**Kick-off memo: 16 t battery rail transfer cart**

Steel fabricators need to move heavy work between crane bays that no single crane reaches. We will build them a self-propelled, battery-powered cart on rails, worked by pendant or radio. Volume is 40 carts a year.

- **Load:** 16 t, with an acceptance test at 20 t. It comes on cradles with two runners, 1,000 mm apart and up to 3.2 m long. The centre of mass lies within 100 mm of the deck's middle.
- **Track:** 24 kg/m rail with a 51 mm head, 1,000 mm between the heads, gradient up to 0.5%. Only the wheels may come lower than 40 mm above the rail head.
- **Size:** at most 4.2 m long and 2.0 m wide over everything that sticks out. Load surface at most 750 mm above the rail head.
- **Drive:** 2.2 kW at 48 V, a class the sites can service. At least 18 m/min laden, and four hours' work per charge from their 48 V, 50 A chargers.
- **Battery:** any gas vented to EN 62485-3. A hoist must reach every battery from the aisle side, without a pit.
- **Empty mass:** at most 5 t. A 5 t crane moves the cart between tracks on a four-leg sling with 3 m legs.
- **People cross the track.** The cart must slow and stop for someone ahead in either direction, stop on touch, and be stoppable from both sides. A laden stop from full speed takes at most 0.3 m.
- **Parking without power:** set by hand from the aisle side, with 8 kN pressed on each of two wheels for at most 250 N of effort. The cart must not drive off with it set.
- **Cost:** €18,000 a cart, and €5,000 for tooling in all.

We are a steel fabrication shop. Our gantry mill takes a complete cart frame, but our lathe stops at 300 mm diameter.

# The design

**What the wheels have to carry**

At the limits, 16 t of load and 5 t of cart stand on four wheels. With the load 100 mm off the middle both ways, the worst wheel carries about 71 kN. Starting the laden cart takes about 3.1 kN of rolling resistance at 1.5%, 1.0 kN for the gradient and 3.6 kN to reach speed in 2 s: 7.7 kN in all. The 20 t test governs the frame.

**A frame that straddles its wheels**

An overhung wheel, 105 mm outside its nearest bearing, would bend its shaft with 71 x 0.105 = 7.5 kN m. Between two bearings 210 mm apart the moment is half that, so each wheel runs between two housings.

This settles the main beams. Each is a box with two 25 mm webs, one over each bearing, and 30 mm flanges between them. The webs drop to horns beside the wheel, whose top reaches up to just below the beam. The deck therefore stays low.

If the 20 t test load stands on one spot near the middle, the heavier beam sees 47 kN m. Its section, less the vent slots, has a modulus of about 1.24 million mm³, which gives 38 MPa in S235.

The cradle runners stand on two flat bars, 200 x 30, at 500 mm from the centreline. These lie over the box beams, so the 12 mm deck plate doesn't have to carry the runners between supports. They also leave room for slings under a load. A rubber strip covers each bar.

**Wheels, shafts and alignment**

The wheels have a 350 mm tread and a 25 mm flange. Tread pressure is 71,000 / (350 x 51) = 4.0 N/mm², on a hardened surface. At 400 mm over the flange they don't fit our lathe, so they are sand cast in 42CrMo4 and milled on a fixture. Bore and tread are ground after hardening.

The shafts are turned from pre-hardened 42CrMo4. Taking the keyed 90 mm seat as an 81 mm round, 3.7 kN m gives 71 MPa.

The ductile iron housings hang under pads on the webs. The weight presses pad and housing together, and the M20 bolts only hold them. Shoulders on the pads take the push along the track. Welding would pull finished seats out of line, so the pads go in as plain bars. The gantry mill then cuts all eight in one setting of the finished frame. A housing foot has 0.05 mm of play at each end, which keeps a wheel square within 0.1 / 210 = 0.5 mrad.

**One motor for two wheels**

Two geared motors would avoid a double-ended reducer, but they double the motors and brakes and need matched speeds. The cost aim decides for one motor. A bought 81:1 reducer hangs between the driven wheels and turns both through gear couplings.

- Speed: 1,500 / 81 x π x 0.35 = 20.4 m/min.
- Rated axle torque: 14.0 x 81 x 0.9 = 1,020 N m, or 5.8 kN at the rails.
- Peak: 2.4 times that, 2,450 N m or 14 kN, against the 7.7 kN needed. The reducer and couplings are rated at 2,500 N m. With less than the assumed 10% loss the peak could exceed that, so the controller's 130 A limit must come down; 7.7 kN needs only 1,350 N m.
- Grip: with the load shifted away from it, the driven axle still carries 103 kN. At a friction of 0.15 that holds 15 kN.

**A battery that comes out sideways**

Lithium cells would be lighter, but the mass limit doesn't need them and the cost aim speaks against them. Eight sealed 6 V, 200 Ah lead-acid blocks weigh 272 kg and store 9.6 kWh.

A hatch in the deck would lie under the load. Instead, the blocks stand in a folded tray between the axles, on slides rated at 500 kg. The tray runs out 860 mm through the aisle-side door, which brings every block clear of the deck's edge. A drawer connector parts as it goes, and the main fuse travels with the battery. Slots in the webs and seven 40 mm holes in the far edge channel vent the bay through 88 cm².

**Parking by hand**

Pushing a shoe straight onto the tread with the screw would put the handwheel at the cart's end, in the track. So each screw lies across the cart, with its handwheel on the aisle side, and a 100:60 bell crank turns the push toward the wheel.

For 8 kN at the shoe the Tr40 x 7 screw pulls 4.8 kN. With a friction of 0.15 this takes 19 N m, or about 143 N on the handle at 134 mm, before losses in the bushes. The thread is self-locking. Two shoes hold 2 x 8 x 0.15 = 2.4 kN, against 1.0 kN on the gradient. A switch behind each rod blocks travel until its shoe is released.

**Stopping for people**

Each end has three area sensors and two switching bumpers, and each long side has two stop buttons. Anything the sensors see within 2 m brings the speed down to 5 m/min, and anything within 0.5 m drops the motor's spring-applied brake. Stop buttons and bumpers act through a bought two-channel safety relay.

The sensor fields leave a small blind space close to the bumpers. Every run therefore starts with at least 5 s of creep. What stands in that space is met slowly, and where it meets a bumper, there are 44 mm of foam to stop in. Someone stepping into it from the side at full speed isn't covered: that stop takes 0.15 m. The fields must reach closer, or the foam be deeper. 
Bumpers no wider than the corner panels would leave at least 690 mm at each end, in front of the drawer or the end door, without a switching edge. So the two bumpers of an end meet in the middle, 4 mm apart, and reach 817 mm out to the side, as far as the door bolts. Each hangs on its bolts near the corner, and a sill 3 mm behind the rubber backs it in the middle. The end door begins above its sill and opens over the bumpers.

On the skirt, a handwheel with a fixed handle would stick out 181 mm. Both handwheels therefore sit in 320 mm openings, and their handles spring flat when let go, 2 mm behind the skirt's face.

**Lifting the empty cart**

Eyes at the sides would let the inward-leaning slings bear on the deck's edge. The side lugs are therefore for lashings and tag lines only. Four M24 swivel eye bolts screw through the deck into blocks between beam and edge channel. If only two legs carry 5 t at 27 degrees, each takes 2.5 / cos 27 = 2.8 t, against a rating of 3.2 t. In service plugs close the holes and the eye bolts sit in a rack behind the end door.

**Making 40 a year**

Forty carts don't pay for press tools or moulds. The frame is laser-cut plate, sawn flat bar and rolled sections, welded. Skirts and doors are laser-cut 3 mm sheet, and only the doors are folded. Wheel and housing need foundry patterns, the battery's foam grid a steel-rule die, and the bumpers' rubber profile an extrusion die. Motor, reducer, brake, couplings, bearings, slides, switchgear and sensors are bought.

**Cables past moving parts**

The controls sit in a drawer in the front end, which opens 260 mm. Its eight leads hang in loops from a bar between the beams, so they stay slack with the drawer out. The leads from battery and motor are 25 mm² and run in conduits along one main beam, together with the brake's lead. The rear end's signal leads run along the other.

**Order of assembly**

The frame is welded, turned over and milled. Posts are drilled and tapped from the panels' own holes, and then frame, panels and doors are painted; nothing is welded on the cart after that. Drawer and battery go in right after the front corner panels, while a straight driver still reaches their slides. Parking brakes, wheel units and drive follow from below, then the other panels and the doors. Both drawer and tray open for service without removing a skirt.

**Check against the brief**

- 16 t, and 20 t on test: met by calculation for the main beams, at 38 of 225 MPa; not yet shown for 20 t on two diagonal wheels. The load test is still to be done.
- Cradles: met, with strips 3,560 mm long for 3,200 mm runners, at 1,000 mm centres.
- Track: met. The flanges have 5 mm of play to each rail. Apart from the wheels, nothing comes lower than 50 mm above the rail head; the limit is 40 mm.
- Size: met, at 3,730 mm long, 1,634 mm wide over the bumpers, and 662 mm to the load surface (4,200, 2,000 and 750 mm allowed).
- 2.2 kW, 48 V and 18 m/min: met, at 20.4 m/min.
- Four hours: to be tested. At about 1.5 kW, 80% of the charge lasts about 5 h.
- Charging: the inlet and its fuse are rated at 50 A, which leaves the fuse no margin for heat. Its derating must be worked out, or a larger one fitted.
- Ventilation: to be confirmed with the chosen battery's gassing current.
- Battery access: met; drawn out, the innermost block is 28 mm clear of the deck's edge.
- Pendant or radio: provided for, with a socket, a receiver and a selector; the handsets are not part of the cart, and who supplies them is still to be settled.
- Empty mass: estimated at 4.5 t, to be weighed. Sling: met.
- Slowing and stopping for someone ahead, and stops on both sides: provided, to be tested. The laden stop is estimated at 0.15 m on the brake, also to be tested. On a 2 s ramp it would take 0.34 m, so the controller's stopping ramp is fixed at 1.2 s: 0.34 x 1.2 / 2 = 0.20 m. That takes 6.0 kN at the rails, and 1.0 kN more downhill, of the motor's 14 kN.
- Stop on touch: provided over the cart's full width at both ends, to be tested; open at full speed.
- Parking: met by calculation, at 143 N before bush losses against 250 N, to be tested with a dry thread.
- Cost and tooling: not costed; our steel and hours and the quotes for bought parts, patterns and dies must be added up against €18,000 and €5,000. The single motor, lead-acid blocks, stock sections and lack of moulds serve them.

Two more weak spots stay open. The frame has no suspension, so on uneven rails two diagonal wheels may carry nearly everything. With the load off the middle, the worse one then takes about 120 kN, and its shaft sees 121 MPa; in the 20 t test it is 145 kN and 146 MPa. Keyseat fatigue, tread pressure and the frame's twist must be worked out for this before release. And the creep at every start costs time on short runs; the sites must be asked whether that suits them.

design.py (build123d, millimetres) builds the pieces and their assembly, and ends with product, the parts list, where each made piece names the folder of its shop programs. Its other words: bodies: what moves as one, the first standing still; joins: how the copies of a body hold; joints: a tree, each at 0 in the pose drawn; stops: copies that meet at the end of a range; loops: pins that close a linkage; couples: gears, screws, belts and cables; rolls: how it runs on the floor; cables: drawn only; order: each copy with the way it comes from, and how far; show: about six seconds of the product at work; along: threaded on before the wire is fixed; carries: the load of its use; yearly: how many are made in a year; spec: the ratings, loads, sizes and flows of such a product; drives: what moves each axis; tools: tool points with their payload. Part 1 of 5:

FILE: design.py
"""Battery rail transfer cart, 16 t. The control end is at -y, the handwheels are at -x."""
import math

from build123d import *


# Deck and body
DECK_L, DECK_W, DECK_T, DECK_Z = 3600, 1600, 12, 655
UNDER = DECK_Z - DECK_T
BODY_X, BODY_Y = 785, 1785
BAR_X, BAR_W, BAR_T = 500, 200, 30
STITCH_LEG, STITCH_L, STITCH_PITCH = 8, 180, 485
STRIP_W, STRIP_L, STRIP_T = 196, 3560, 2
EDGE_H, EDGE_W, EDGE_T = 126, 53, 6  # channel 126 x 53 to GB/T 706; its taper and fillets are left out
EDGE_ROOT, EDGE_TOE, COPE = 102, 112, 10  # what fits between its rolled flanges, and the corner that clears their fillets
EDGE_Z, EDGE_X = UNDER - EDGE_H, BODY_X - EDGE_W
LUG_Y, LUG_T, LUG_OUT, LUG_HOLE, LUG_EYE = (-1180, 1120), 25, 810, 40, (778, 588)
LIFT_X, LIFT_BLOCK_W, LIFT_BLOCK_T = 690, 100, 40  # a lifting point in the deck behind each lug
EYE_THREAD, EYE_SHANK, EYE_COLLAR, EYE_BORE, EYE_RING_T = 24, 36, (50, 22), 48, 20  # swivel eye bolt M24 to EN 1677-1
RACK, RACK_Y, RACK_LAP, RACK_PITCH = (80, 20, 260), 1580, 15, 60  # the eye bolts are kept behind the end door
RACK_HOLES = [(RACK_PITCH * (k - 1.5), 0) for k in range(4)]
SIGN_Y, SIGN_L, SIGN_H, SIGN_T = -1690, 184, 100, 0.5  # a foil that is rubbed into the channel's fillets; drawn flat
ANTENNA_Y, ANTENNA_OUT, ANTENNA_STUD = -1300, 33, 14  # stands outside the steelwork, in the far channel
VENT, VENT_PITCH, VENT_Z, OUTLET_D, OUTLET_PITCH, OUTLETS = (100, 30), 140, 595, 40, 60, 7  # 88 cm2 for the battery's gas, EN 62485-3

# Wheels, for 24 kg/m rail at 1000 inner gauge; the cart stands on its flanges
AXLE_Y = (-875, 725)
TREAD_D, FLANGE_D, RIM_W, FLANGE_W = 350, 400, 110, 25
AXLE_Z, WHEEL_X = FLANGE_D / 2, 525
HUB_D, HUB_W, RIM_BORE, DISC_T, POCKET_DRAFT = 156, 120, 264, 56, 6
ROOT_R, TIP_R, TREAD_CHAMFER, WEB_HOLES = 5, 8, 3, 6
SEAT_D, SEAT_TIGHT, COLLAR_D = 90, 0.08, 100
WHEEL_KEY, WHEEL_KEYWAY = (25, 14, 100), (9, 5.4)  # DIN 6885 A; depth in shaft and hub
BEARING_D, BEARING_OD, BEARING_W, BEARING_AT = 80, 140, 33, 105  # 22216
JOURNAL_D = BEARING_D + 0.02  # m6
SHOULDER, JOURNAL_END = BEARING_AT - BEARING_W / 2, BEARING_AT + BEARING_W / 2
LOCK_PITCH, LOCK_W, RELIEF_W, RELIEF_D, SHAFT_END = 2, 18, 4, 76.8, 144  # M80 x 2
LAND_D, LAND_END, STUB_D, STUB_L, STUB_TIGHT = 75, 170, 60, 82, 0.06
STUB_KEY, STUB_KEYWAY = (18, 11, 70), (7, 4.4)  # DIN 6885 A
HOUSING_R, HOUSING_W, HOUSING_DRAFT, CENTRE_H = 96, 78, 1, 100
FOOT_L, FOOT_T, FOOT_BOLT, SPOT_D = 300, 35, 122, 42
RING_T, RING_BORE, SEAL_OD, SEAL_W, LIP_D = 5, 128, 125, 12, 104  # seal 100 x 125 x 12
BORE_FLOOR = -BEARING_W / 2 - RING_T
CAP_D, CAP_T, CAP_PCD, CAP_BOSS, CAP_H, CAP_ROOM, CAP_FLOOR = 188, 12, 166, 125, 16, 122, 3
END_PLAY = 0.2  # of the located bearing, so that the cap seats on its flange
CAP_SPIGOT, CAP_SEAL_OD, CAP_SEAL_W, CAP_LIP = HOUSING_W / 2 + BORE_FLOOR - END_PLAY, 100, 10, 80  # seal 75 x 100 x 10
NIPPLE_SEAT, NIPPLE_SPOT, NIPPLE_TAP, CAP_TAP = HOUSING_R - 2, 16, 8, 22
SPACER_BORE, RING_D = BEARING_D + 0.1, BEARING_OD - 0.2
FOOT_PLAY, PAD_CHAMFER = 0.05, 1  # at each end of a housing's foot, so that a wheel stands square within 0.5 mrad
FIXTURE_HOLE, HOUSING_CLAMPS = 8, [(x, 82) for x in (-92, -70, 70, 92)]  # castings are screwed down for milling

# Frame under the deck
WEB_T, BEAM_Z, BEAM_END, BEAM_FLANGE_T, BEAM_FLOOR = 25, 405, 1640, 30, 425
BEAM_INSIDE = 2 * BEARING_AT - WEB_T
BEAM_IN, BEAM_OUT = WHEEL_X - BEARING_AT - WEB_T / 2, WHEEL_X + BEARING_AT + WEB_T / 2
RIB_T, SNIPE, DIAPHRAGM_Y = 15, 15, (-1620, -1250, AXLE_Y[0], -350, 200, AXLE_Y[1], 1200, 1620)
SHIM_T, DRIVE_SHIM_T = 3, 5  # packs of leaves picked at assembly, each drawn as one plate
PAD_L, PAD_IN, PAD_OUT, PAD_T, PAD_STOP = 340, 40, 55, 27, 5 + SHIM_T
PAD_Z = AXLE_Z + CENTRE_H + SHIM_T
HORN_Z, HORN_RUN, GUSSET_Y, GUSSET_H, GUSSET_W = PAD_Z + PAD_T, 95, 150, 140, 35
CROSS_H, CROSS_W, CROSS_T, CROSS_PITCH = 160, 63, 8, 550  # channel 160 x 63
CROSS_Z = UNDER - CROSS_H
CROSS_Y = [BODY_Y - EDGE_T + CROSS_T / 2 - CROSS_PITCH * k for k in range(6, 0, -1)]
CROSS_OPEN = (-1, -1, -1, 1, 1, -1)  # the way each channel's flanges point
STRINGER_H = 100
CONDUIT_X, CONDUIT_Z, CONDUIT_D, CONDUIT_T, CONDUIT_L, CONDUIT_HOLE = 330, 563, 40, 2, 620, 40.5
CABLE_ARM, CABLE_ARM_X, LOOM_Z = (20, 6, 160), (-290, 0, 290), 512
POWER_D, CHARGE_D, TRUNK_D, SIGNAL_D = 9.5, 7, 9, 5  # 25 mm2 EPR, 10 mm2, 14 x 0.34 mm2, and small control leads

# Skirts and doors
SKIN, SKIRT_Z, SEAM = 3, 75, 1
SKIRT_TOP, WALL_X, WALL_Y = EDGE_Z - SEAM, BODY_X - SKIN, BODY_Y - SKIN
SCREW_Z = (110, 485)
POST_Z = SCREW_Z[0] - (EDGE_Z - SCREW_Z[1])
POST_W, POST_T, CORNER_W, CORNER_T, CORNER_GAUGE = 50, 8, 60, 8, 35
RAIL_H, RAIL_T, END_RAIL_T = 50, 8, 16
STRUT_TOP, STRUT_FOOT = 620, 50
DOOR_Y, OPENING = (-510, 275), 345
TOP_SCREW_Y, LOW_SCREW_Y = (-1120, 1170), (-1120, 1040)
DOOR_GAP, DOOR_FOLD, DOOR_STOP = 2, 22, 20
SIDE_DOOR_W, END_DOOR_W = DOOR_Y[1] - DOOR_Y[0], 2 * OPENING
HINGE_Z, HINGE_OUT, LATCH_Z, LATCH_THROW = (190, 400), 9, 305, 30
LATCH_BASE_T, LATCH_AXIS, LATCH_HOLES, KEEPER_HOLES = 2.5, 10, [(x, y) for x in (-125, -20) for y in (-14, 14)], [(15, -14), (15, 14)]
SILL_Z, SILL_H, SILL_W, SILL_T = 135, 80, 43, 5
END_DOOR_Z = SILL_Z + SILL_H / 2 + 3  # the end door begins above its sill, and opens over the bumpers
EMBLEM_Z, EMBLEM_TOP, EMBLEM_HALF, EMBLEM_SLOT, EMBLEM_BRIDGE = 310, 105, 183, 6, 14
EMBLEM_BLOCK, EMBLEM_EYE, EMBLEM_RING, EMBLEM_RIM = (92, 40), 68, (90, 114), 155
STOP_Y, STOP_PLATE, STOP_T, STOP_SCREW, STOP_MOUTH, STOP_FLOOR, STOP_DEPTH, STOP_LEAN = (-1170, 1205), 155, 4, 124, 94, 72, 36, 15
STOP_WINDOW = 110
BUTTON_HOLE = 22.5  # IEC 60947-5-1
WINDOW_X, SENSOR_WINDOW, BEACON_WINDOW, WINDOW_R = 555, (90, 60), (105, 80), 10
BEACON_SILL, SENSOR_SILLS = 352, ((212,), (380, 243))  # left and right corner, seen from outside
BRACKET_T, SHELF_RISE, BRACKET_DROP, BRACKET_SCREW = 2, 15, 20, -10
SENSOR_BRACKET, BEACON_BRACKET = (70, 64, 40), (85, 80, 56)  # width, depth, pitch of the screws
SENSOR_Y, SENSOR_W, SENSOR_H, SENSOR_PLUG, BEACON_Y, BEACON_HOLES = 29, 50, 26, 15, 43, [(-22, 43), (22, 43)]
SENSOR_TOE, SENSOR_HOLES = 20, [(-18, 10), (18, 10)]  # each sensor is turned so far toward the middle of the track
BUMPER_X, BUMPER_L, BUMPER_H, BUMPER_OUT, BUMPER_NOSE, BUMPER_WALL, BUMPER_CAP = 584, 809, 60, 80, 24, 5, 3
BUMPER_AT, SPACER_L = -174.5, 395  # the rubber's middle, from that of its bolts: it reaches from the cart's middle out to the door bolts
BUMPER_BAR, BUMPER_BOLT, BUMPER_SPACER, LEAD_HOLE = (40, 12, BUMPER_L - 1), 110, 20, 8
BUMPER_CORE, CORE_Y = (186, 44, 20), BUMPER_WALL + BUMPER_BAR[1]
CORE_AT = (-477, -289, -101, 115)  # the ribbon's lead passes between the last two
RIBBON_Y = CORE_Y + BUMPER_CORE[1]

# Travel drive
STAGE_Y, STAGE_RATIO = (0, 140, 239, 313), (4, 4.5, 4.5)
REDUCER_H, REDUCER_FOOT, REDUCER_BOLTS = 160, 25, [(x, y) for x in (-130, 130) for y in (-105, 460)]
DRIVE_PAD, DRIVE_PAD_Y, HANGER_X = (320, 640, 25), 175, 85
DRIVE_PAD_Z = AXLE_Z + REDUCER_H + DRIVE_SHIM_T
REDUCER_PIN, REDUCER_PINS = (12, 50), [(140, -45), (-140, 400)]  # drilled through foot and pad once the couplings run true
COUPLING_X, COUPLING_T, COUPLING_PCD = WHEEL_X - LAND_END - STUB_L - 3, 14, 146
MOTOR_X, MOTOR_L, MOTOR_D, MOTOR_FLANGE_T, MOTOR_STUDS, MOTOR_SENSOR = 150, 300, 170, 12, (150, 200), 260
MOTOR_FLANGE, MOTOR_PCD, MOTOR_SPIGOT, MOTOR_SHAFT = 250, 215, 180, (28, 60)  # IEC 60072 FF215
BRAKE_PCD, BRAKE_W, LEVER_SWITCH = 132, 50, (88, 10, 44)
MOTOR_KW, MOTOR_RPM, GEAR_YIELD, OVERLOAD = 2.2, 1500, 0.9, 2.4

# Parking brakes: s runs from the handwheel's axis toward its wheel
HANDWHEEL_Y, HANDWHEEL_Z, HANDWHEEL_D, HANDLE_R, HANDLE_ANGLE = (-1540, 1560), 305, 300, 134, (10, 90)
HANDWHEEL_X, HANDWHEEL_HUB, HANDWHEEL_BORE, HANDWHEEL_DISH, HANDWHEEL_HOLE = -677, 38, 22, 70, 320  # sunk into the skirt
HAND_KEY, HAND_KEYWAY, END_WASHER, END_TAP = (6, 6, 28), (3.5, 2.8), (36, 4), 16  # DIN 6885 A
SCREW_D, SCREW_LEAD, SCREW_JOURNAL, SCREW_THREAD_L, SCREW_RUNOUT = 40, 7, 30, 112, 14  # Tr40 x 7
SCREW_ROOT, NUT_BORE, NUT_ROOT, SCREW_TIP, NUT_TIP, THREAD_ANGLE = 32, 33.3, 41, 2.6, 2.4, 30  # DIN 103; widths of the grooves' floors
CRANK_X, CRANK_LONG, CRANK_SHORT, SHOE_GAP, NUT_BACK = -475, 100, 60, 6, 6
ROD_X, ROD_BORE, ROD_TAIL, CLEVIS_L, CLEVIS_W, CLEVIS_PIN = CRANK_X - CRANK_SHORT, 35, 22, 58, 16, 12
ROD_D = ROD_BORE - 0.3
NUT_D, NUT_L, NUT_FLATS, TRUNNION_D, TRUNNION_L, NUT_NIPPLE = 84, 58, 56, 20, 12, 40
SIDE_T, SIDE_IN = 15, CRANK_X + NUT_L / 2 + NUT_BACK + WHEEL_X
BRACKET_S, BRACKET_Z, BRACKET_TOP_T = (-80, 225), (165, 365), 20
MOUNT_S, MOUNT_L, MOUNT_BOLTS = 98, 356, [(x, y) for x in (-50, 50) for y in (-160, 160)]
SHELF_S, SWITCH_T, SWITCH_GAP, SWITCH_SCREW = 50, 5, 6, 15
WALL_H, GUIDE_W, GUIDE_T, GUIDE_AT, GUIDE_BORE = 75, 140, 20, 310, 45
GUIDE_BOLT, GUIDE_ROOM, GUIDE_WASHER = 52, 3, (13, 30, 6)  # the guide flange can be set so far each way; washer DIN 7349
PIVOT_D, PIVOT_THREAD, PIVOT_RELIEF = 25, 27, 28  # ISO 7379
SLEEVE_D, SLEEVE_BORE, FORK_T, ARM_T, FORK_PLAY, CRANK_SHIM_T = 45, 32, 10, 12, 2, 2  # with room for the welded bracket's scatter
BUSH_LIP, BUSH_TIGHT, FLOAT = (SLEEVE_BORE - PIVOT_D) / 2, 0.06, 0.6  # ISO 2795 bushes; end float of crank and screw, set by shims
SLEEVE_L = BRACKET_Z[1] - BRACKET_Z[0] - SIDE_T - 2 * BUSH_LIP - CRANK_SHIM_T - FLOAT
FLANGE_BOLT, FLANGE_BORE, THRUST_D, THRUST_T, NEEDLE_T = 45, 38, 47, 3, 4  # washer WS 81106; cage AXK 3047 between two AS washers
FLANGE_LIP = (FLANGE_BORE - SCREW_JOURNAL) / 2
SHOE_W, SHOE_H, SHOE_T, SHOE_BACK, SHOE_GRIP, SHOE_PIN = 56, 120, 45, 64, 22, 8

# Battery: a tray that is drawn out through the near side door
CELL, CELL_POST, CELL_POST_H, CELL_R = (180, 261, 245), (50, 70), 20, 8
CELL_GAP, FOAM_SQUEEZE, CELL_STOP = 8, 3, (20, 30, 440)  # foam in the gaps takes up 2 mm on each block
CELL_PLACES = [((1.5 - k) * (CELL[0] + CELL_GAP), (CELL[1] + CELL_GAP) / 2) for k in range(4)]
PACKING = (4 * CELL[0] + 5 * CELL_GAP, 2 * CELL[1] + 3 * CELL_GAP, 12)
TIE_X, TIE_L, TIE_TOP, CLAMP_W, CLAMP_T = (PACKING[0] + CELL_STOP[0]) / 2, 250, 270, 50, 8
TRAY_X, TRAY_Y, TRAY_Z, TRAY_T, TRAY_H, TRAY_TRAVEL = -340, (CROSS_Y[2] + CROSS_Y[3]) / 2, 80, 5, 130, 860
TRAY_L, TRAY_W = PACKING[0] + 2 * CELL_STOP[0] + 4 * TRAY_T, PACKING[1] + 4 * TRAY_T
GRIP, GRIP_Y, GRIP_Z = (110, 30), 120, 95
RUNNER_L, RUNNER_H, RUNNER_T, RUNNER_X, RUNNER_Z = 1300, 80, 26, -755, 150
TRAY_SCREWS, TRAY_BOLTS = range(60, 800, 240), range(50, RUNNER_L, 300)  # from the runner's front end
CARRIER_T, CARRIER_H, CARRIER_FLARE = 10, 100, 60
CARRIER_Y = TRAY_W / 2 + RUNNER_T + SHIM_T + CARRIER_T / 2
POLE_Y, POLE_Z, POLE_SCREW, POLE_STUDS, SOCKET_BAR, SOCKET_BAR_X = 20, 100, 50, (20, 115), (50, 8), 70  # battery socket and plug, from the tray's inner end
POLE_BODY, POLE_PIN, POLE_NOSE, SHROUD_T = (80, 40), 8, (40, 68), 3  # the socket's nose enters the plug's shroud; no finger enters its bores
MAIN_FUSE_Y, FUSE_HOLES = -150, [(-55, 0), (55, 0)]  # on the tray's inner end, beside the pack's plus post
FUSE_PLATE, FUSE_PLATE_Y, FUSE_PLATE_Z = (220, 100, 8), -130, 460  # behind the far side door
CHARGE_FUSE_AT, CHARGE_AT, CHARGE_HOLES = (-40, 20), (50, -28), [(0, -10), (0, 10)]

# Control drawer: x across, y in from its face, z up from its underside
SLIDE_SPACE, SLIDE_SHIM_T = 13, 2  # the slides are 12.7 thick and want 12.7 to 13.5; shims set that between the welded cheeks
BOX_W, BOX_H, BOX_Z, BOX_T, LID_LIP, LID_GAP = 2 * (OPENING - SLIDE_SPACE - SLIDE_SHIM_T), 265, 200, 2, 23, 0.5
BOX_D, SLIDE_Z, SLIDE_TRAVEL, SLIDE_SCREWS, LID_SCREWS = 350, 37, 260, (70, 280), (120, 230)
BOX_WALL_H, LID_SEAT, LID_SCREW_X = BOX_H - 2 * BOX_T, 20, BOX_W / 2 - 11
CHEEK_Z, CHEEK_END, CHEEK_T, CHEEK_SCREWS = 190, 365, 4, (130, 310)
ROW_Z, ROW_PITCH, PULL_Z, DIAL_X, DIAL_Z, BOX_LATCH_Z = 118, 110, 205, 280, (158, 73), 50
KEY_X, GAUGE_X, CUTOUT_X, SELECTOR_X, SOCKET_X = (ROW_PITCH * k for k in range(-2, 3))
CUTOUT_SCREW, SOCKET_SCREW = 48, 16
PLATE, PLATE_SCREWS = (620, 300, 8), [(x, y) for x in (-295, 295) for y in (40, 310)]
PLATE_Z = BOX_T + PLATE[2]
GLAND_Z, GLAND_X = 200, dict(front=-250, rear=-205, antenna=-160, brake=65, plus=115, minus=205, motor_a=245, motor_b=285)
CONTROLLER_AT, CONTROLLER_HOLES = (210, 175), [(x, y) for x in (-80, 80) for y in (-62, 62)]
CONTACTOR_AT, CONTACTOR_HOLES = (45, 165), [(0, -38), (0, 38)]
BLADE_AT, BLADE_HOLES = (80, 250), [(-28, 0), (28, 0)]  # control fuse
SAFETY_AT, SAFETY_HOLES = (225, 285), [(-57, 0), (57, 0)]
EDGE_RELAYS_AT, EDGE_RELAY_HOLES = [(-42, 165), (-14, 165)], [(0, -57), (0, 57)]  # front and rear bumpers
RESISTOR_AT, RESISTOR_HOLES = (98, 165), [(0, -33), (0, 33)]
CONVERTER_AT, CONVERTER_HOLES = (-45, 275), [(-60, 0), (60, 0)]
RADIO_AT, RADIO_HOLES = (-200, 275), [(-68, 0), (68, 0)]
BOARD_AT, BOARD, BOARD_LIFT = (-175, 155), (230, 150, 1.6), 10
BOARD_HOLES = [(x, y) for x in (-109, 0, 109) for y in (-69, 0, 69)]
BOARD_PLUGS = dict(front=(-74, 55), rear=(-14, 55), radio=(36, 55), brake=(70, 55), supply=(93, 55), front_edge=(30, 12), rear_edge=(30, -15),
                   key=(-92, -55), selector=(-64, -55), pendant=(-30, -55), controller=(6, -55), safety=(52, -55), contactor=(90, -55))
PLUG_POLES = dict(supply=2, contactor=4, key=4, brake=6, selector=7, pendant=7, controller=8, radio=9, front_edge=10, rear_edge=10, safety=11, front=14, rear=14)
PLUG_PITCH, PLUG_H = 3.81, 22
HUB_X, HUB_Z, HUB_SCREW = -170, 595, 90  # distribution boxes

# Cable bars, on edge between the main beams: one carries the drawer's loops, the other the leads that cross the battery bay
HANG_Y, HANG_Z = -1120, 445  # where the leads turn down past a bar
CABLE_BAR = (20, 10, 2 * BEAM_IN)
CABLE_BAR_Z = BEAM_Z + CABLE_BAR[0] / 2
CABLE_BAR_Y = [y + j * (POWER_D + CABLE_BAR[1]) / 2 for y, j in ((HANG_Y, 1), (TRAY_Y - POLE_Y, -1))]

PITCH = {3: 0.5, 4: 0.7, 5: 0.8, 6: 1, 8: 1.25, 10: 1.5, 12: 1.75, 14: 2, 16: 2, 18: 2.5, 20: 2.5, 24: 3}
CLINCH = {3: 4.2, 4: 5.4, 5: 6.4, 6: 8.7}  # holes for self-clinching nuts
CLEAR = {3: 3.4, 4: 4.5, 5: 5.5, 6: 6.6, 8: 9, 10: 11, 12: 13.5, 14: 16, 16: 17.5, 20: 22, 24: 26}
CUT, SIDES, ORIGIN = Mode.SUBTRACT, (-1, 1), ((0, 0),)
ALONG_Y = Plane(origin=(0, 0, 0), x_dir=(0, 0, 1), z_dir=(0, 1, 0))  # places are (z, x)


# ---------------------------------------------------------------- features
def block(x0, x1, y0, y1, z0, z1, mode=Mode.ADD):
    with Locations(((x0 + x1) / 2, (y0 + y1) / 2, (z0 + z1) / 2)):
        Box(abs(x1 - x0), abs(y1 - y0), abs(z1 - z0), mode=mode)


def boss(d, z0, z1, places=ORIGIN, plane=Plane.XY, mode=Mode.ADD):
    with Locations(*[plane.location * Pos(u, v, (z0 + z1) / 2) for u, v in places]):
        Cylinder(d / 2, abs(z1 - z0), mode=mode)


def bore(d, z0, z1, places=ORIGIN, plane=Plane.XY):
    boss(d, z0, z1, places, plane, CUT)


def tap(d, top, depth, places=ORIGIN, plane=Plane.XY):
    """Blind threads down from top, drilled three pitches deeper."""
    bore(d, top, top - depth, places, plane)
    bore(d - PITCH[d], top, top - depth - 3 * PITCH[d], places, plane)


def lead_in(d, z, way=1):
    """A 1 mm chamfer on the mouth of a bore along z, in the face that looks that way."""
    revolve(outline([(0, z), (d / 2 + 1, z), (d / 2, z - way), (0, z - way)]), Axis.Z, mode=CUT)


def circles(d, places):
    with Locations(*places):
        Circle(d / 2, mode=CUT)


def ring_of(pcd, count, start=0):
    return [(pcd / 2 * math.cos(a), pcd / 2 * math.sin(a)) for a in (math.radians(start + 360 * k / count) for k in range(count))]


def square_of(pitch):
    return [(i * pitch / 2, j * pitch / 2) for i in SIDES for j in SIDES]


def shifted(places, by):
    return [(u + by[0], v + by[1]) for u, v in places]


def outline(points, plane=Plane.XZ):
    """A sketch through corners (u, v), or (u, v, radius) where one is rounded."""
    with BuildSketch(plane) as s:
        Polygon(*[p[:2] for p in points], align=None)
        for u, v, r in (p for p in points if len(p) == 3):
            fillet(s.vertices().sort_by_distance((u, v, 0))[0], r)
    return s.sketch


def channel(h, w, t):
    return outline([(-h / 2, 0), (h / 2, 0), (h / 2, w), (h / 2 - t, w), (h / 2 - t, t), (t - h / 2, t), (t - h / 2, w), (-h / 2, w)], Plane.XY)


def angle(w, t):
    return outline([(0, 0), (w, 0), (w, t), (t, t), (t, w), (0, w)], Plane.XY)


def folded_u(width, height, t, plane):
    """Sheet bent up on both sides, with an inner radius of one thickness."""
    a = width / 2
    return outline([(-a, height), (-a, 0, 2 * t), (a, 0, 2 * t), (a, height), (a - t, height), (a - t, t, t), (t - a, t, t), (t - a, height)], plane)


def keyseat(key, depth, d, z, mode=CUT):
    """A round-ended seat on the +x side of a shaft along z, or the key that stands in it."""
    with BuildSketch(Plane.YZ.offset(d / 2 - depth)) as s:
        with Locations((0, z)):
            SlotOverall(key[2], key[0], rotation=90)
    extrude(s.sketch, key[1], mode=mode)


def rounded_bar(w, h, r, z0, z1, mode=Mode.ADD):
    with BuildSketch(Plane.XY.offset(z0)) as s:
        RectangleRounded(w, h, r)
    extrude(s.sketch, z1 - z0, mode=mode)


def hexagon(flats, z0, z1, mode=Mode.ADD):
    with BuildSketch(Plane.XY.offset(z0)) as s:
        RegularPolygon(flats / 2, 6, major_radius=False)
    extrude(s.sketch, z1 - z0, mode=mode)


def shim(length, width, t, bolts, d):
    """Its slots are open toward +y, so that it slips in beside slackened bolts."""
    with BuildPart() as p:
        with BuildSketch():
            RectangleRounded(length, width, 3)
            with Locations(*[(x, width / 2) for x in bolts]):
                SlotCenterToCenter(width, d, rotation=90, mode=CUT)
        extrude(amount=t)
    return p.part


WHEEL_CLAMPS, CAP_BOLTS, COUPLING_BOLTS = ring_of((HUB_D + RIM_BORE) / 2, WEB_HOLES, 30), ring_of(CAP_PCD, 4, 45), ring_of(COUPLING_PCD, 6, 30)
MOTOR_BOLTS, BRAKE_BOLTS = ring_of(MOTOR_PCD, 4, 45), ring_of(BRAKE_PCD, 3, 30)


# ---------------------------------------------------------------- frame
def make_deck():
    with BuildPart() as p:
        rounded_bar(DECK_L, DECK_W, 6, 0, DECK_T)
        bore(CLEAR[EYE_THREAD], 0, DECK_T, [(y, side * LIFT_X) for side in SIDES for y in LUG_Y])  # for the eye bolts
    return p.part


def make_top_bar():
    with BuildPart() as p:
        Box(BAR_W, BAR_T, DECK_L)
    return p.part


def weld_bead(plane):
    with BuildSketch(plane) as s:
        with BuildLine():
            Polyline((0, STITCH_LEG), (0, 0), (STITCH_LEG, 0))
            ThreePointArc((STITCH_LEG, 0), (0.6 * STITCH_LEG, 0.6 * STITCH_LEG), (0, STITCH_LEG))
        make_face()
    return s.sketch


def make_stitch_weld():
    with BuildPart() as p:
        extrude(weld_bead(Plane.XY), STITCH_L / 2, both=True)
    return p.part


def make_wear_strip():
    with BuildPart() as p:
        block(-STRIP_L / 2, STRIP_L / 2, -STRIP_W / 2, STRIP_W / 2, 0, STRIP_T)
    return p.part


def make_side_channel():
    with BuildPart() as p:
        extrude(channel(EDGE_H, EDGE_W, EDGE_T), BODY_Y, both=True)
    return p.part


def make_far_channel():
    """Lets the battery's gas out, and carries the antenna."""
    blank, middle = make_side_channel(), UNDER - EDGE_H / 2
    with BuildPart() as p:
        add(blank)
        bore(OUTLET_D, 0, EDGE_T, [(TRAY_Y + OUTLET_PITCH * (k - (OUTLETS - 1) / 2), VENT_Z - middle) for k in range(OUTLETS)], ALONG_Y)
        bore(CLEAR[6], -EDGE_H / 2, EDGE_T - EDGE_H / 2, [(ANTENNA_OUT, ANTENNA_Y)], Plane.YZ)
    return p.part


def make_end_channel():
    with BuildPart() as p:
        extrude(channel(EDGE_H, EDGE_W, EDGE_T), EDGE_X, both=True)
    return p.part


def make_lifting_lug():
    """Coped to the channel's rolled section; outside the flange it reaches up to the deck.
    Its eye takes lashings and tag lines, which pull outward or down; a crane's slings go to the eye bolts on top of the deck."""
    web, middle, root, toe = EDGE_X + EDGE_T, UNDER - EDGE_H / 2, EDGE_ROOT / 2, EDGE_TOE / 2
    out, step = LUG_OUT - web, EDGE_W - EDGE_T + 1
    with BuildPart() as p:
        extrude(outline([(0, COPE - root), (COPE, -root), (step, -toe), (out - COPE, -toe), (out, COPE - toe), (out, EDGE_H / 2), (step, EDGE_H / 2),
                         (step, toe), (COPE, root), (0, root - COPE)], Plane.XY), LUG_T / 2, both=True)
        bore(LUG_HOLE, -LUG_T, LUG_T, [(LUG_EYE[0] - web, LUG_EYE[1] - middle)])
    return p.part


def make_lug_weld():
    """The bead on one face of a lug, along the channel's web and both its flanges."""
    half, reach = EDGE_H / 2 - EDGE_T, EDGE_W - EDGE_T
    with BuildPart() as p:
        extrude(weld_bead(Plane.XZ), half, both=True)
        for side in SIDES:
            extrude(weld_bead(Plane(origin=(reach / 2, side * half, 0), x_dir=(0, -side, 0), z_dir=(-side, 0, 0))), reach / 2, both=True)
    return p.part


def make_lifting_block():
    """Lies under the deck between main beam and channel, with an 8 mm fillet weld on three sides of each end.
    It is drilled and tapped M24 through the deck's hole, for an eye bolt whose collar seats on the deck."""
    with BuildPart() as p:
        block(BEAM_OUT - LIFT_X, EDGE_X - LIFT_X, -LIFT_BLOCK_W / 2, LIFT_BLOCK_W / 2, -LIFT_BLOCK_T, 0)
        Hole(EYE_THREAD / 2)
    return p.part


def make_eye_bolt_rack():
    """Laps on the last stringer, and holds the four eye bolts while the deck is in use."""
    with BuildPart() as p:
        Box(*RACK)
        bore(EYE_THREAD, -RACK[1], RACK[1], RACK_HOLES, ALONG_Y)
    return p.part


def make_direction_plate():
    with BuildPart() as p:
        rounded_bar(SIGN_L, SIGN_H, 6, 0, SIGN_T)
    return p.part


def make_beam_web():
    """Drops to a horn over each wheel; its coped noses lie in the end channels, and slots vent the battery bay."""
    tip, nose = BODY_Y - EDGE_T, BODY_Y - EDGE_W - 2
    low, high = (UNDER - (EDGE_H - side * EDGE_ROOT) / 2 for side in SIDES)
    end = [(BEAM_END + 10, BEAM_Z), (nose - 30, low), (tip - COPE, low), (tip, low + COPE), (tip, high - COPE), (tip - COPE, high), (nose, high), (nose, UNDER)]
    horns = [(y + side * run, z) for y in AXLE_Y for side, run, z in
             ((-1, PAD_L / 2 + HORN_RUN, BEAM_Z), (-1, PAD_L / 2, HORN_Z), (1, PAD_L / 2, HORN_Z), (1, PAD_L / 2 + HORN_RUN, BEAM_Z))]
    with BuildPart() as p:
        with BuildSketch():
            Polygon(*[(y, z - UNDER) for y, z in horns + end + [(-y, z) for y, z in end[::-1]]], align=None)
            circles(28, [(y + side * FOOT_BOLT, HORN_Z - UNDER) for y in AXLE_Y for side in SIDES])  # room for the tap
            with Locations((TRAY_Y, VENT_Z - UNDER)), GridLocations(VENT_PITCH, 1, 3, 1):
                RectangleRounded(*VENT, 8, mode=CUT)
        extrude(amount=WEB_T / 2, both=True)
    return p.part


def make_beam_flange():
    with BuildPart() as p:
        Box(2 * BEAM_END, BEAM_INSIDE, BEAM_FLANGE_T)
    return p.part


def make_diaphragm():
    with BuildPart() as p:
        with BuildSketch() as s:
            Rectangle(BEAM_INSIDE, UNDER - BEAM_FLOOR - 2 * BEAM_FLANGE_T)
            chamfer(s.vertices(), SNIPE)
        extrude(amount=RIB_T / 2, both=True)
    return p.part


def make_bearing_pad():
    """The housing's foot and its shim lie between the two shoulders. It is welded on as a plain bar; all eight are milled and tapped in one setting of the finished frame."""
    with BuildPart() as p:
        block(-PAD_L / 2, PAD_L / 2, -PAD_IN, PAD_OUT, -PAD_STOP, PAD_T)
        block(-FOOT_L / 2, FOOT_L / 2, -PAD_IN, PAD_OUT, -PAD_STOP, 0, CUT)
        chamfer(p.edges().filter_by(Axis.Y).group_by(Axis.Z)[0].sort_by(Axis.X)[1:3], PAD_CHAMFER)
        bore(20, 0, PAD_T, [(side * FOOT_BOLT, 0) for side in SIDES])
    return p.part


def make_housing_shim():
    return shim(FOOT_L - 4, HOUSING_W - 2, SHIM_T, [side * FOOT_BOLT for side in SIDES], CLEAR[20])


def make_bumper_strut():
    """Laps on a beam's web and stands behind the end rail."""
    front, back, nose = WALL_Y - END_RAIL_T, BEAM_END + 5, BODY_Y - EDGE_W - EDGE_T
    with BuildPart() as p:
        extrude(outline([(front - STRUT_FOOT, POST_Z), (front, POST_Z), (front, EDGE_Z - COPE), (nose, EDGE_Z - COPE, 8), (nose, STRUT_TOP), (back, STRUT_TOP),
                         (back, BEAM_Z)], Plane.XY), RIB_T / 2, both=True)
    return p.part


def make_gusset():
    with BuildPart() as p:
        extrude(outline([(0, 10), (10, 0), (GUSSET_W, 0), (GUSSET_W, 25), (15, GUSSET_H), (0, GUSSET_H)], Plane.XY), RIB_T / 2, both=True)
    return p.part


def make_cross_beam():
    middle = UNDER - CROSS_H / 2
    with BuildPart() as p:
        extrude(channel(CROSS_H, CROSS_W, CROSS_T), BEAM_IN, both=True)
        bore(CONDUIT_HOLE, 0, CROSS_T, [(side * CONDUIT_X, CONDUIT_Z - middle) for side in SIDES], ALONG_Y)
        bore(5, 0, CROSS_T, [(side * HUB_X + k * HUB_SCREW, HUB_Z - middle) for side in SIDES for k in SIDES], ALONG_Y)
    return p.part


def make_stringer():
    """Coped to the flanges and fillets of the cross beams."""
    half = (CROSS_PITCH - CROSS_T) / 2
    end = [(half, -STRINGER_H), (half, -RIB_T - COPE), (half - COPE, -RIB_T), (half - CROSS_W, -RIB_T, 4), (half - CROSS_W, 0)]
    with BuildPart() as p:
        extrude(outline(end + [(-y, *rest) for y, *rest in end[::-1]], Plane.XY), RIB_T / 2, both=True)
    return p.part


def make_outrigger():
    with BuildPart() as p:
        extrude(outline([(0, -SNIPE), (0, -CROSS_H - 40), (SNIPE, -CROSS_H - 40), (EDGE_X - BEAM_OUT, -EDGE_H + SNIPE), (EDGE_X - BEAM_OUT, 0), (SNIPE, 0)], Plane.XY), RIB_T / 2, both=True)
    return p.part


def make_conduit():
    with BuildPart() as p:
        Cylinder(CONDUIT_D / 2, CONDUIT_L)
        Hole(CONDUIT_D / 2 - CONDUIT_T)
    return p.part


def make_cable_arm():
    with BuildPart() as p:
        Box(*CABLE_ARM)
    return p.part


def make_cable_bar():
    with BuildPart() as p:
        Box(*CABLE_BAR)
    return p.part


def make_fuse_plate():
    with BuildPart() as p:
        with BuildSketch():
            RectangleRounded(FUSE_PLATE[0], FUSE_PLATE[1], 6)
            circles(5, shifted(FUSE_HOLES, CHARGE_FUSE_AT))
            circles(4, shifted(CHARGE_HOLES, CHARGE_AT))
        extrude(amount=FUSE_PLATE[2])
    return p.part


def make_drive_hanger():
    front, rear = DRIVE_PAD_Y - DRIVE_PAD[1] / 2 + 15, DRIVE_PAD_Y + DRIVE_PAD[1] / 2 - 15
    high = CROSS_Z - DRIVE_PAD_Z - DRIVE_PAD[2]
    first, last = CROSS_Y[4] - AXLE_Y[1] - CROSS_T / 2, CROSS_Y[5] - AXLE_Y[1] + CROSS_T / 2
    with BuildPart() as p:
        extrude(outline([(front, 0), (rear, 0), (last, high - 25), (last, high), (first, high), (front, 25)], Plane.XY), RIB_T / 2, both=True)
    return p.part


def make_drive_pad():
    with BuildPart() as p:
        rounded_bar(DRIVE_PAD[0], DRIVE_PAD[1], 10, 0, DRIVE_PAD[2])
        bore(16, 0, DRIVE_PAD[2], shifted(REDUCER_BOLTS, (0, -DRIVE_PAD_Y)))
        bore(REDUCER_PIN[0], 0, DRIVE_PAD[2], shifted(REDUCER_PINS, (0, -DRIVE_PAD_Y)))
    return p.part


def make_reducer_shim():
    return shim(60, 50, DRIVE_SHIM_T, [0], CLEAR[16])


def make_brake_pad():
    with BuildPart() as p:
        with BuildSketch():
            RectangleRounded(BEAM_OUT - BEAM_IN + 40, MOUNT_L, 10)
            circles(12, MOUNT_BOLTS)
            circles(PIVOT_RELIEF, [(CRANK_X + WHEEL_X, 0)])  # room for the pivot screw's tip
        extrude(amount=BRACKET_TOP_T / 2, both=True)
    return p.part


def make_rod_guide():
    """Hangs from the beam and carries the guide flange, whose bush's lip lies free in its hole."""
    half, top = GUIDE_W / 2, BEAM_FLOOR - AXLE_Z
    with BuildPart() as p:
        extrude(outline([(-half, top), (-half, -55, 25), (half, -55, 25), (half, top)], Plane.XY), GUIDE_T / 2, both=True)
        Hole(GUIDE_BORE - ROD_BORE / 2 + GUIDE_ROOM)
        bore(12, -GUIDE_T, GUIDE_T, [(side * GUIDE_BOLT, 0) for side in SIDES])
    return p.part


def make_tray_carrier():
    """Hangs under both main beams, with a tongue up between the webs of each, and carries one runner."""
    low, high, gap = RUNNER_Z - CARRIER_H / 2, RUNNER_Z + CARRIER_H / 2, WEB_T + 0.5
    post = [(BEAM_OUT, BEAM_Z), (BEAM_OUT - gap, BEAM_Z), (BEAM_OUT - gap, BEAM_FLOOR), (BEAM_IN + gap, BEAM_FLOOR), (BEAM_IN + gap, BEAM_Z),
            (BEAM_IN, BEAM_Z), (BEAM_IN - CARRIER_FLARE, high, 30)]
    with BuildPart() as p:
        extrude(outline([(RUNNER_X, high, 10), (RUNNER_X, low, 10), (BEAM_OUT, low, 10), *post, *[(-x, *rest) for x, *rest in post[::-1]]], Plane.XY), CARRIER_T / 2, both=True)
        bore(CLEAR[8], -CARRIER_T, CARRIER_T, [(RUNNER_X + x, RUNNER_Z) for x in TRAY_BOLTS])
    return p.part


def make_runner_shim():
    return shim(RUNNER_L, RUNNER_H - 20, SHIM_T, [x - RUNNER_L / 2 for x in TRAY_BOLTS], CLEAR[8])


def make_socket_bar():
    with BuildPart() as p:
        Box(*SOCKET_BAR, 2 * CARRIER_Y)
        bore(6, -SOCKET_BAR[1], SOCKET_BAR[1], [(side * POLE_SCREW, 0) for side in SIDES], ALONG_Y)
    return p.part


def make_corner_post():
    rows = [z - (POST_Z + EDGE_Z) / 2 for z in SCREW_Z]
    with BuildPart() as p:
        extrude(angle(CORNER_W, CORNER_T), (EDGE_Z - POST_Z) / 2, both=True)
        bore(8, 0, CORNER_T, [(z, CORNER_GAUGE) for z in rows], ALONG_Y)
        bore(8, 0, CORNER_T, [(CORNER_GAUGE, z) for z in rows], Plane.YZ)
    return p.part


def make_door_post():
    with BuildPart() as p:
        extrude(angle(POST_W, POST_T), (EDGE_Z - POST_Z) / 2, both=True)
        bore(8, 0, POST_T, [(z - (POST_Z + EDGE_Z) / 2, POST_W / 2) for z in SCREW_Z], ALONG_Y)
    return p.part


def make_keeper_post():
    """The door post that also takes the screws of the drawer's keeper; its z points down."""
    post = make_door_post()
    with BuildPart() as p:
        add(post)
        bore(4, 0, POST_T, [((POST_Z + EDGE_Z) / 2 - BOX_Z - BOX_LATCH_Z + y, x - DOOR_GAP) for x, y in KEEPER_HOLES], ALONG_Y)
    return p.part


def skirt_rail(start, end):
    with BuildPart() as p:
        block(-RAIL_H / 2, RAIL_H / 2, -RAIL_T / 2, RAIL_T / 2, start, end)
        bore(8, -RAIL_T, RAIL_T, plane=ALONG_Y)
    return p.part


def make_front_rail():
    return skirt_rail(CORNER_W - WALL_Y - LOW_SCREW_Y[0], DOOR_Y[0] - POST_W - LOW_SCREW_Y[0])


def make_rear_rail():
    return skirt_rail(DOOR_Y[1] + POST_W - LOW_SCREW_Y[1], WALL_Y - CORNER_W - LOW_SCREW_Y[1])


def make_skirt_tab():
    return skirt_rail(-RAIL_H / 2, EDGE_Z - SCREW_Z[1])


def make_end_rail():
    with BuildPart() as p:
        block(-RAIL_H / 2, RAIL_H / 2, -END_RAIL_T / 2, END_RAIL_T / 2, OPENING + POST_W - BUMPER_X, WALL_X - CORNER_W - BUMPER_X)
        bore(CLEAR[8], -END_RAIL_T, END_RAIL_T, [(side * BUMPER_BOLT, 0) for side in SIDES], ALONG_Y)
        bore(LEAD_HOLE, -END_RAIL_T, END_RAIL_T, plane=ALONG_Y)
    return p.part


def make_door_stop():
    with BuildPart() as p:
        Box(DOOR_STOP, DOOR_STOP, 60)
    return p.part


def make_sill():
    with BuildPart() as p:
        extrude(channel(SILL_H, SILL_W, SILL_T), OPENING, both=True)
    return p.part


def make_cheek():
    front, top = SKIN + POST_W, CROSS_Z - BOX_Z
    with BuildPart() as p:
        extrude(outline([(front, CHEEK_Z - BOX_Z), (CHEEK_END, CHEEK_Z - BOX_Z, 10), (CHEEK_END, top, 10), (front, top)], Plane.XY), CHEEK_T / 2, both=True)
        bore(CLEAR[5], -CHEEK_T, CHEEK_T, [(y, SLIDE_Z) for y in CHEEK_SCREWS])
    return p.part


def make_slide_shim():
    pitch = CHEEK_SCREWS[1] - CHEEK_SCREWS[0]
    return shim(pitch + 50, 40, SLIDE_SHIM_T, [side * pitch / 2 for side in SIDES], CLEAR[5])


# ---------------------------------------------------------------- skirts, doors and bumpers
def emblem():
    """The openings that mark a wheel: a hanging bearing block, held by bridges."""
    top, half, slot, bridge = EMBLEM_TOP, EMBLEM_HALF, EMBLEM_SLOT, EMBLEM_BRIDGE
    with BuildSketch() as s:
        Circle(EMBLEM_RIM)
        Circle(EMBLEM_RIM - slot, mode=CUT)
        with Locations((0, 34)):
            Rectangle(2 * half, half, align=(Align.CENTER, Align.MIN), mode=CUT)
        with PolarLocations(EMBLEM_RIM, 1, -42):
            Rectangle(4 * slot, bridge, mode=CUT)
        with BuildSketch(mode=Mode.ADD):
            Circle(EMBLEM_RING[1])
            Circle(EMBLEM_RING[0], mode=CUT)
            Polygon((0, -60), (half, 60), (half, half), (0, half), align=None, mode=CUT)
        start = EMBLEM_BLOCK[0] / 2 + bridge
        Polygon((start, top), (start, top - slot), (half - slot, top - slot), (half - slot, 58), (EMBLEM_RIM + 2, 46),
                (EMBLEM_RIM + 5, 41), (half, 55), (half, top), align=None)
        with Locations((bridge / 2, 0)):
            Rectangle(2 * half, 3 * half, align=(Align.MAX, Align.CENTER), mode=CUT)
        mirror(about=Plane.YZ)
        Circle(EMBLEM_EYE / 2)
        with Locations((0, top)):
            Rectangle(*EMBLEM_BLOCK, align=(Align.CENTER, Align.MAX))
    return s.sketch


def side_panel(end, handwheel):
    """End 0 is the front and 1 the rear; the origin is the middle of the emblem."""
    way, zero = SIDES[end], (-AXLE_Y[end], -EMBLEM_Z)
    outer, inner, stop = way * BODY_Y, DOOR_Y[end], shifted([(STOP_Y[end], EMBLEM_Z)], zero)[0]
    screws = [(y, z) for y in (way * (WALL_Y - CORNER_GAUGE), inner + way * POST_W / 2) for z in SCREW_Z]
    screws += [(LOW_SCREW_Y[end], SCREW_Z[0]), (TOP_SCREW_Y[end], SCREW_Z[1])]
    marks = emblem()
    with BuildPart() as p:
        with BuildSketch():
            Polygon(*shifted([(inner, SKIRT_Z), (outer, SKIRT_Z), (outer, SKIRT_TOP), (inner, SKIRT_TOP)], zero), align=None)
            add(marks, mode=CUT)
            with Locations(stop):
                RectangleRounded(STOP_WINDOW, STOP_WINDOW, 4, mode=CUT)
            circles(CLINCH[6], shifted(square_of(STOP_SCREW), stop))
            circles(CLEAR[8], shifted(screws, zero))
            if handwheel:
                circles(HANDWHEEL_HOLE, shifted([(HANDWHEEL_Y[end], HANDWHEEL_Z)], zero))
        extrude(amount=SKIN / 2, both=True)
    return p.part


def make_front_near_panel():
    return side_panel(0, True)


def make_rear_near_panel():
    return side_panel(1, True)


def make_front_far_panel():
    return side_panel(0, False)


def make_rear_far_panel():
    return side_panel(1, False)

def corner_panel(side):
    """Side -1 is the left one, seen from outside; the origin lies under the windows."""
    zero, inner, outer = (-side * WINDOW_X, -SKIRT_Z), side * OPENING, side * (WALL_X - SEAM / 2)
    windows = [(z, SENSOR_WINDOW, SENSOR_BRACKET) for z in SENSOR_SILLS[side > 0]] + [(BEACON_SILL, BEACON_WINDOW, BEACON_BRACKET)] * (side < 0)
    screws = [(inner + side * POST_W / 2, z) for z in SCREW_Z] + [(side * (WALL_X - CORNER_GAUGE), SCREW_Z[1])]
    screws += [(side * BUMPER_X + k * BUMPER_BOLT, SCREW_Z[0]) for k in SIDES]
    with BuildPart() as p:
        with BuildSketch():
            Polygon(*shifted([(inner, SKIRT_Z), (outer, SKIRT_Z), (outer, SKIRT_TOP), (inner, SKIRT_TOP)], zero), align=None)
            for sill, window, bracket in windows:
                with Locations((0, sill - SKIRT_Z)):
                    RectangleRounded(*window, WINDOW_R, align=(Align.CENTER, Align.MIN), mode=CUT)
                circles(CLINCH[5], [(k * bracket[2] / 2, sill - SKIRT_Z + BRACKET_SCREW) for k in SIDES])
            circles(CLEAR[8], shifted(screws, zero))
            circles(LEAD_HOLE, shifted([(side * BUMPER_X, SCREW_Z[0])], zero))
            if side < 0:
                circles(CLEAR[4], shifted([(DOOR_GAP - OPENING - x, BOX_Z + BOX_LATCH_Z + y) for x, y in KEEPER_HOLES], zero))
        extrude(amount=-SKIN)
    return p.part


def make_beacon_panel():
    return corner_panel(-1)


def make_sensor_panel():
    return corner_panel(1)


def door(width, low=SKIRT_Z):
    """Its outer face lies on z = 0; top and bottom are folded inward."""
    with BuildPart() as p:
        extrude(folded_u(SKIRT_TOP - SEAM - low, DOOR_FOLD, SKIN, Plane.YZ), width / 2 - DOOR_GAP, both=True)
    return p.part


def make_side_door():
    return door(SIDE_DOOR_W)


def make_end_door():
    return door(END_DOOR_W, END_DOOR_Z)


def make_stop_plate():
    with BuildPart() as p:
        with BuildSketch():
            RectangleRounded(STOP_PLATE, STOP_PLATE, 4)
            RectangleRounded(STOP_MOUTH, STOP_MOUTH, 2, mode=CUT)
            circles(CLEAR[6], square_of(STOP_SCREW))
        extrude(amount=STOP_T)
    return p.part


def make_stop_well():
    """A floor with four leaning flaps, welded behind the plate."""
    t, half, lean = SKIN, STOP_FLOOR / 2, math.radians(STOP_LEAN)
    length = (STOP_DEPTH - t + t * math.sin(lean)) / math.cos(lean)
    root, mouth = half - 1, half + t * math.cos(lean) + length * math.sin(lean) - 0.3
    with BuildPart() as p:
        block(-half, half, -half, half, -STOP_DEPTH - t, -STOP_DEPTH)
        for turn in range(0, 360, 90):
            fold = Rot(0, 0, turn) * Pos(half, 0, t - STOP_DEPTH)
            with BuildSketch(Plane(fold * Plane.XZ.location)) as bend:
                Circle(2 * t)
                Circle(t, mode=CUT)
                Polygon((0, -4 * t), (4 * t * math.cos(lean), -4 * t * math.sin(lean)), (0, 0), align=None, mode=Mode.INTERSECT)
            extrude(bend.sketch, root, both=True)
            extrude(outline([(0, -root), (length, -mouth), (length, mouth), (0, root)], Plane(fold * Rot(0, STOP_LEAN - 90, 0)).offset(-2 * t)), t)
        bore(BUTTON_HOLE, 0, -2 * STOP_DEPTH)
    return p.part


def window_bracket(size, holes):
    """The origin is on the panel's outer face at the window's sill; the shelf runs in along y."""
    (width, depth, pitch), t = size, BRACKET_T
    with BuildPart() as p:
        extrude(outline([(0, -BRACKET_DROP), (0, SHELF_RISE - t, t), (depth, SHELF_RISE - t), (depth, SHELF_RISE), (-t, SHELF_RISE, 2 * t), (-t, -BRACKET_DROP)], Plane.YZ), width / 2, both=True)
        bore(CLEAR[5], -t, 0, [(BRACKET_SCREW, side * pitch / 2) for side in SIDES], ALONG_Y)
        bore(CLEAR[4], SHELF_RISE - t, SHELF_RISE, holes)
    return p.part


def make_sensor_bracket():
    """One pair of holes toes the sensor in on the left corner, the other on the right."""
    holes = [Vector(place).rotate(Axis.Z, side * SENSOR_TOE) for side in SIDES for place in SENSOR_HOLES]
    return window_bracket(SENSOR_BRACKET, [(hole.X, SENSOR_Y + hole.Y) for hole in holes])


def make_beacon_bracket():
    return window_bracket(BEACON_BRACKET, BEACON_HOLES)


def bumper_section(inset=0):
    half, nose, centre = BUMPER_H / 2 - inset, BUMPER_NOSE - inset, BUMPER_OUT - BUMPER_NOSE
    lean = math.atan2(half, centre - inset) - math.asin(nose / math.hypot(half, centre - inset))
    x, y = nose * math.cos(lean), centre + nose * math.sin(lean)
    with BuildSketch() as s:
        with BuildLine():
            Polyline((-x, y), (-half, inset), (half, inset), (x, y))
            ThreePointArc((x, y), (0, centre + nose), (-x, y))
        make_face()
    return s.sketch


def make_bumper():
    with BuildPart() as p:
        extrude(bumper_section(), BUMPER_L / 2, both=True)
        extrude(bumper_section(BUMPER_WALL), BUMPER_L / 2, both=True, mode=CUT)
        block(-BUMPER_SPACER / 2 - 0.5, BUMPER_SPACER / 2 + 0.5, 0, BUMPER_WALL, -BUMPER_L, BUMPER_L, CUT)
    return p.part


def make_bumper_cap():
    with BuildPart() as p:
        extrude(bumper_section(), BUMPER_CAP / 2, both=True)
    return p.part


def make_bumper_bar():
    with BuildPart() as p:
        block(-BUMPER_BAR[0] / 2, BUMPER_BAR[0] / 2, 0, BUMPER_BAR[1], BUMPER_AT - BUMPER_BAR[2] / 2, BUMPER_AT + BUMPER_BAR[2] / 2)
        bore(8, 0, BUMPER_BAR[1], [(side * BUMPER_BOLT, 0) for side in SIDES], ALONG_Y)
        bore(LEAD_HOLE, 0, BUMPER_BAR[1], plane=ALONG_Y)
    return p.part


def make_bumper_core():
    """Holds the ribbon switch just behind the rubber's nose, and gives way once it has switched."""
    with BuildPart() as p:
        Box(*BUMPER_CORE)
    return p.part


def make_bumper_spacer():
    """Lies in the rubber's slot, so that the bolts clamp steel. It ends short of the skirt screw, whose head the slot clears."""
    with BuildPart() as p:
        block(-BUMPER_SPACER / 2, BUMPER_SPACER / 2, 0, BUMPER_WALL, -SPACER_L / 2, SPACER_L / 2)
        bore(CLEAR[8], 0, BUMPER_WALL, [(side * BUMPER_BOLT, 0) for side in SIDES], ALONG_Y)
        bore(LEAD_HOLE, 0, BUMPER_WALL, plane=ALONG_Y)
    return p.part


# ---------------------------------------------------------------- wheel units, z along the axle and outward
def wheel_pocket(side):
    """The cast hollow between hub and rim on one side."""
    lean = math.tan(math.radians(POCKET_DRAFT))
    deep, top, face = (HUB_W - DISC_T) / 2, HUB_W / 2, RIM_W / 2
    return outline([(HUB_D / 2 - 10 * lean, side * (top + 10)), (HUB_D / 2 + deep * lean, side * DISC_T / 2, 10),
                    (RIM_BORE / 2 - (face - DISC_T / 2) * lean, side * DISC_T / 2, 10), (RIM_BORE / 2 + (top + 10 - face) * lean, side * (top + 10))])


def make_wheel():
    r, top, face, middle, flank = SEAT_D / 2, HUB_W / 2, RIM_W / 2, (HUB_D + RIM_BORE) / 4, FLANGE_W - RIM_W / 2
    with BuildPart() as p:
        revolve(outline([(r, 1 - top), (r + 1, -top), (middle, -top), (middle, -face), (FLANGE_D / 2, -face, TIP_R), (FLANGE_D / 2, flank, TIP_R),
                         (TREAD_D / 2, flank, ROOT_R), (TREAD_D / 2, face - TREAD_CHAMFER), (TREAD_D / 2 - TREAD_CHAMFER, face),
                         (middle, face), (middle, top), (r + 1, top), (r, top - 1)]), Axis.Z)
        for side in SIDES:
            revolve(wheel_pocket(side), Axis.Z, mode=CUT)
        bore(FIXTURE_HOLE, -top, top, WHEEL_CLAMPS)
        block(0, r + WHEEL_KEYWAY[1], -WHEEL_KEY[0] / 2, WHEEL_KEY[0] / 2, -top, top, CUT)
    return p.part


def shaft_profile(driven):
    """(radius, z) from the inner end outward: lock nut, bearing, collar, wheel seat, spacer and bearing, lock nut."""
    thread, relief, journal, seat = BEARING_D / 2, RELIEF_D / 2, JOURNAL_D / 2, (SEAT_D + SEAT_TIGHT) / 2
    end = [(journal, JOURNAL_END - 2), (journal - 1, JOURNAL_END - 1), (relief, JOURNAL_END - 1), (relief, JOURNAL_END - 1 + RELIEF_W),
           (thread, JOURNAL_END - 1 + RELIEF_W), (thread, SHAFT_END - 2), (thread - 2, SHAFT_END)]
    stub = [(LAND_D / 2, SHAFT_END), (LAND_D / 2, LAND_END - 1), (LAND_D / 2 - 1, LAND_END), ((STUB_D + STUB_TIGHT) / 2, LAND_END),
            ((STUB_D + STUB_TIGHT) / 2, LAND_END + STUB_L - 1), (STUB_D / 2 - 1, LAND_END + STUB_L)] * driven
    middle = [(journal, -SHOULDER), (COLLAR_D / 2 - 1, -SHOULDER), (COLLAR_D / 2, 1 - SHOULDER), (COLLAR_D / 2, -HUB_W / 2),
              (seat, -HUB_W / 2), (seat, HUB_W / 2 - 2), (seat - 1, HUB_W / 2 - 1), (journal, HUB_W / 2 - 1)]
    return [(r, -z) for r, z in (end + stub)[::-1]] + middle + end


def wheel_shaft(driven):
    profile = shaft_profile(driven)
    with BuildPart() as p:
        revolve(outline([(0, profile[0][1]), *profile, (0, profile[-1][1])]), Axis.Z)
        keyseat(WHEEL_KEY, WHEEL_KEYWAY[0], SEAT_D, 0)
        if driven:
            keyseat(STUB_KEY, STUB_KEYWAY[0], STUB_D, -LAND_END - STUB_L / 2)
    return p.part


def make_idle_shaft():
    return wheel_shaft(False)


def make_drive_shaft():
    return wheel_shaft(True)


def make_spacer():
    inner, outer, length = SPACER_BORE / 2, COLLAR_D / 2, SHOULDER - HUB_W / 2
    with BuildPart() as p:
        revolve(outline([(inner, 0.5), (inner + 0.5, 0), (outer, 0), (outer, length - 1), (outer - 1, length), (inner, length)]), Axis.Z)
    return p.part


def make_locating_ring():
    with BuildPart() as p:
        Cylinder(RING_D / 2, RING_T)
        Hole(RING_BORE / 2)
    return p.part


def housing_outline(stock):
    r, foot, top, under = HOUSING_R, FOOT_L / 2 + stock, CENTRE_H + stock, CENTRE_H - FOOT_T - 2
    with BuildSketch() as s:
        with BuildLine():
            Polyline((r, 0), (r, under), (foot, under), (foot, top), (-foot, top), (-foot, under), (-r, under), (-r, 0))
            ThreePointArc((-r, 0), (0, -r), (r, 0))
        make_face()
        fillet([v for v in s.vertices() if abs(v.Y - under) < 1 and abs(v.X) < r + 1], 5)
    return s.sketch


def make_housing():
    """A hanging plummer block: y is up, and the cap goes on at +z."""
    half, seat, under = HOUSING_W / 2, BEARING_OD / 2, CENTRE_H - FOOT_T
    bolts, below = [(0, side * FOOT_BOLT) for side in SIDES], Plane(origin=(0, 0, 0), z_dir=(0, -1, 0))
    with BuildPart() as p:
        extrude(housing_outline(4), half, taper=HOUSING_DRAFT)
        mirror(about=Plane.XY)
        block(FOOT_PLAY - FOOT_L / 2, FOOT_L / 2 - FOOT_PLAY, -FOOT_L, CENTRE_H, -half, half, Mode.INTERSECT)
        revolve(outline([(0, -half), (LIP_D / 2, -half), (LIP_D / 2, BORE_FLOOR - SEAL_W), (SEAL_OD / 2, BORE_FLOOR - SEAL_W), (SEAL_OD / 2, BORE_FLOOR),
                         (seat, BORE_FLOOR), (seat, half - 1), (seat + 1, half), (0, half)]), Axis.Z, mode=CUT)
        lead_in(SEAL_OD, BORE_FLOOR)
        tap(10, half, CAP_TAP, CAP_BOLTS)
        bore(FIXTURE_HOLE, -half, half, HOUSING_CLAMPS)
        bore(CLEAR[20], under, CENTRE_H, bolts, ALONG_Y)
        bore(SPOT_D, under - 10, under, bolts, ALONG_Y)
        bore(NIPPLE_SPOT, NIPPLE_SEAT, HOUSING_R + 1, plane=below)
        bore(6, NIPPLE_SEAT - NIPPLE_TAP, NIPPLE_SEAT, plane=below)
        bore(5, 0, NIPPLE_SEAT, plane=below)
    return p.part


def cap_outside():
    """(radius, z) from the spigot's end round to the outer face; z = 0 bears on the housing."""
    spigot, rim, top = BEARING_OD / 2 - 0.05, CAP_D / 2, CAP_BOSS / 2
    return [(spigot - 1, -CAP_SPIGOT), (spigot, 1 - CAP_SPIGOT), (spigot, 0), (rim, 0), (rim, CAP_T - 1), (rim - 1, CAP_T), (top + CAP_H - CAP_T, CAP_T), (top, CAP_H)]
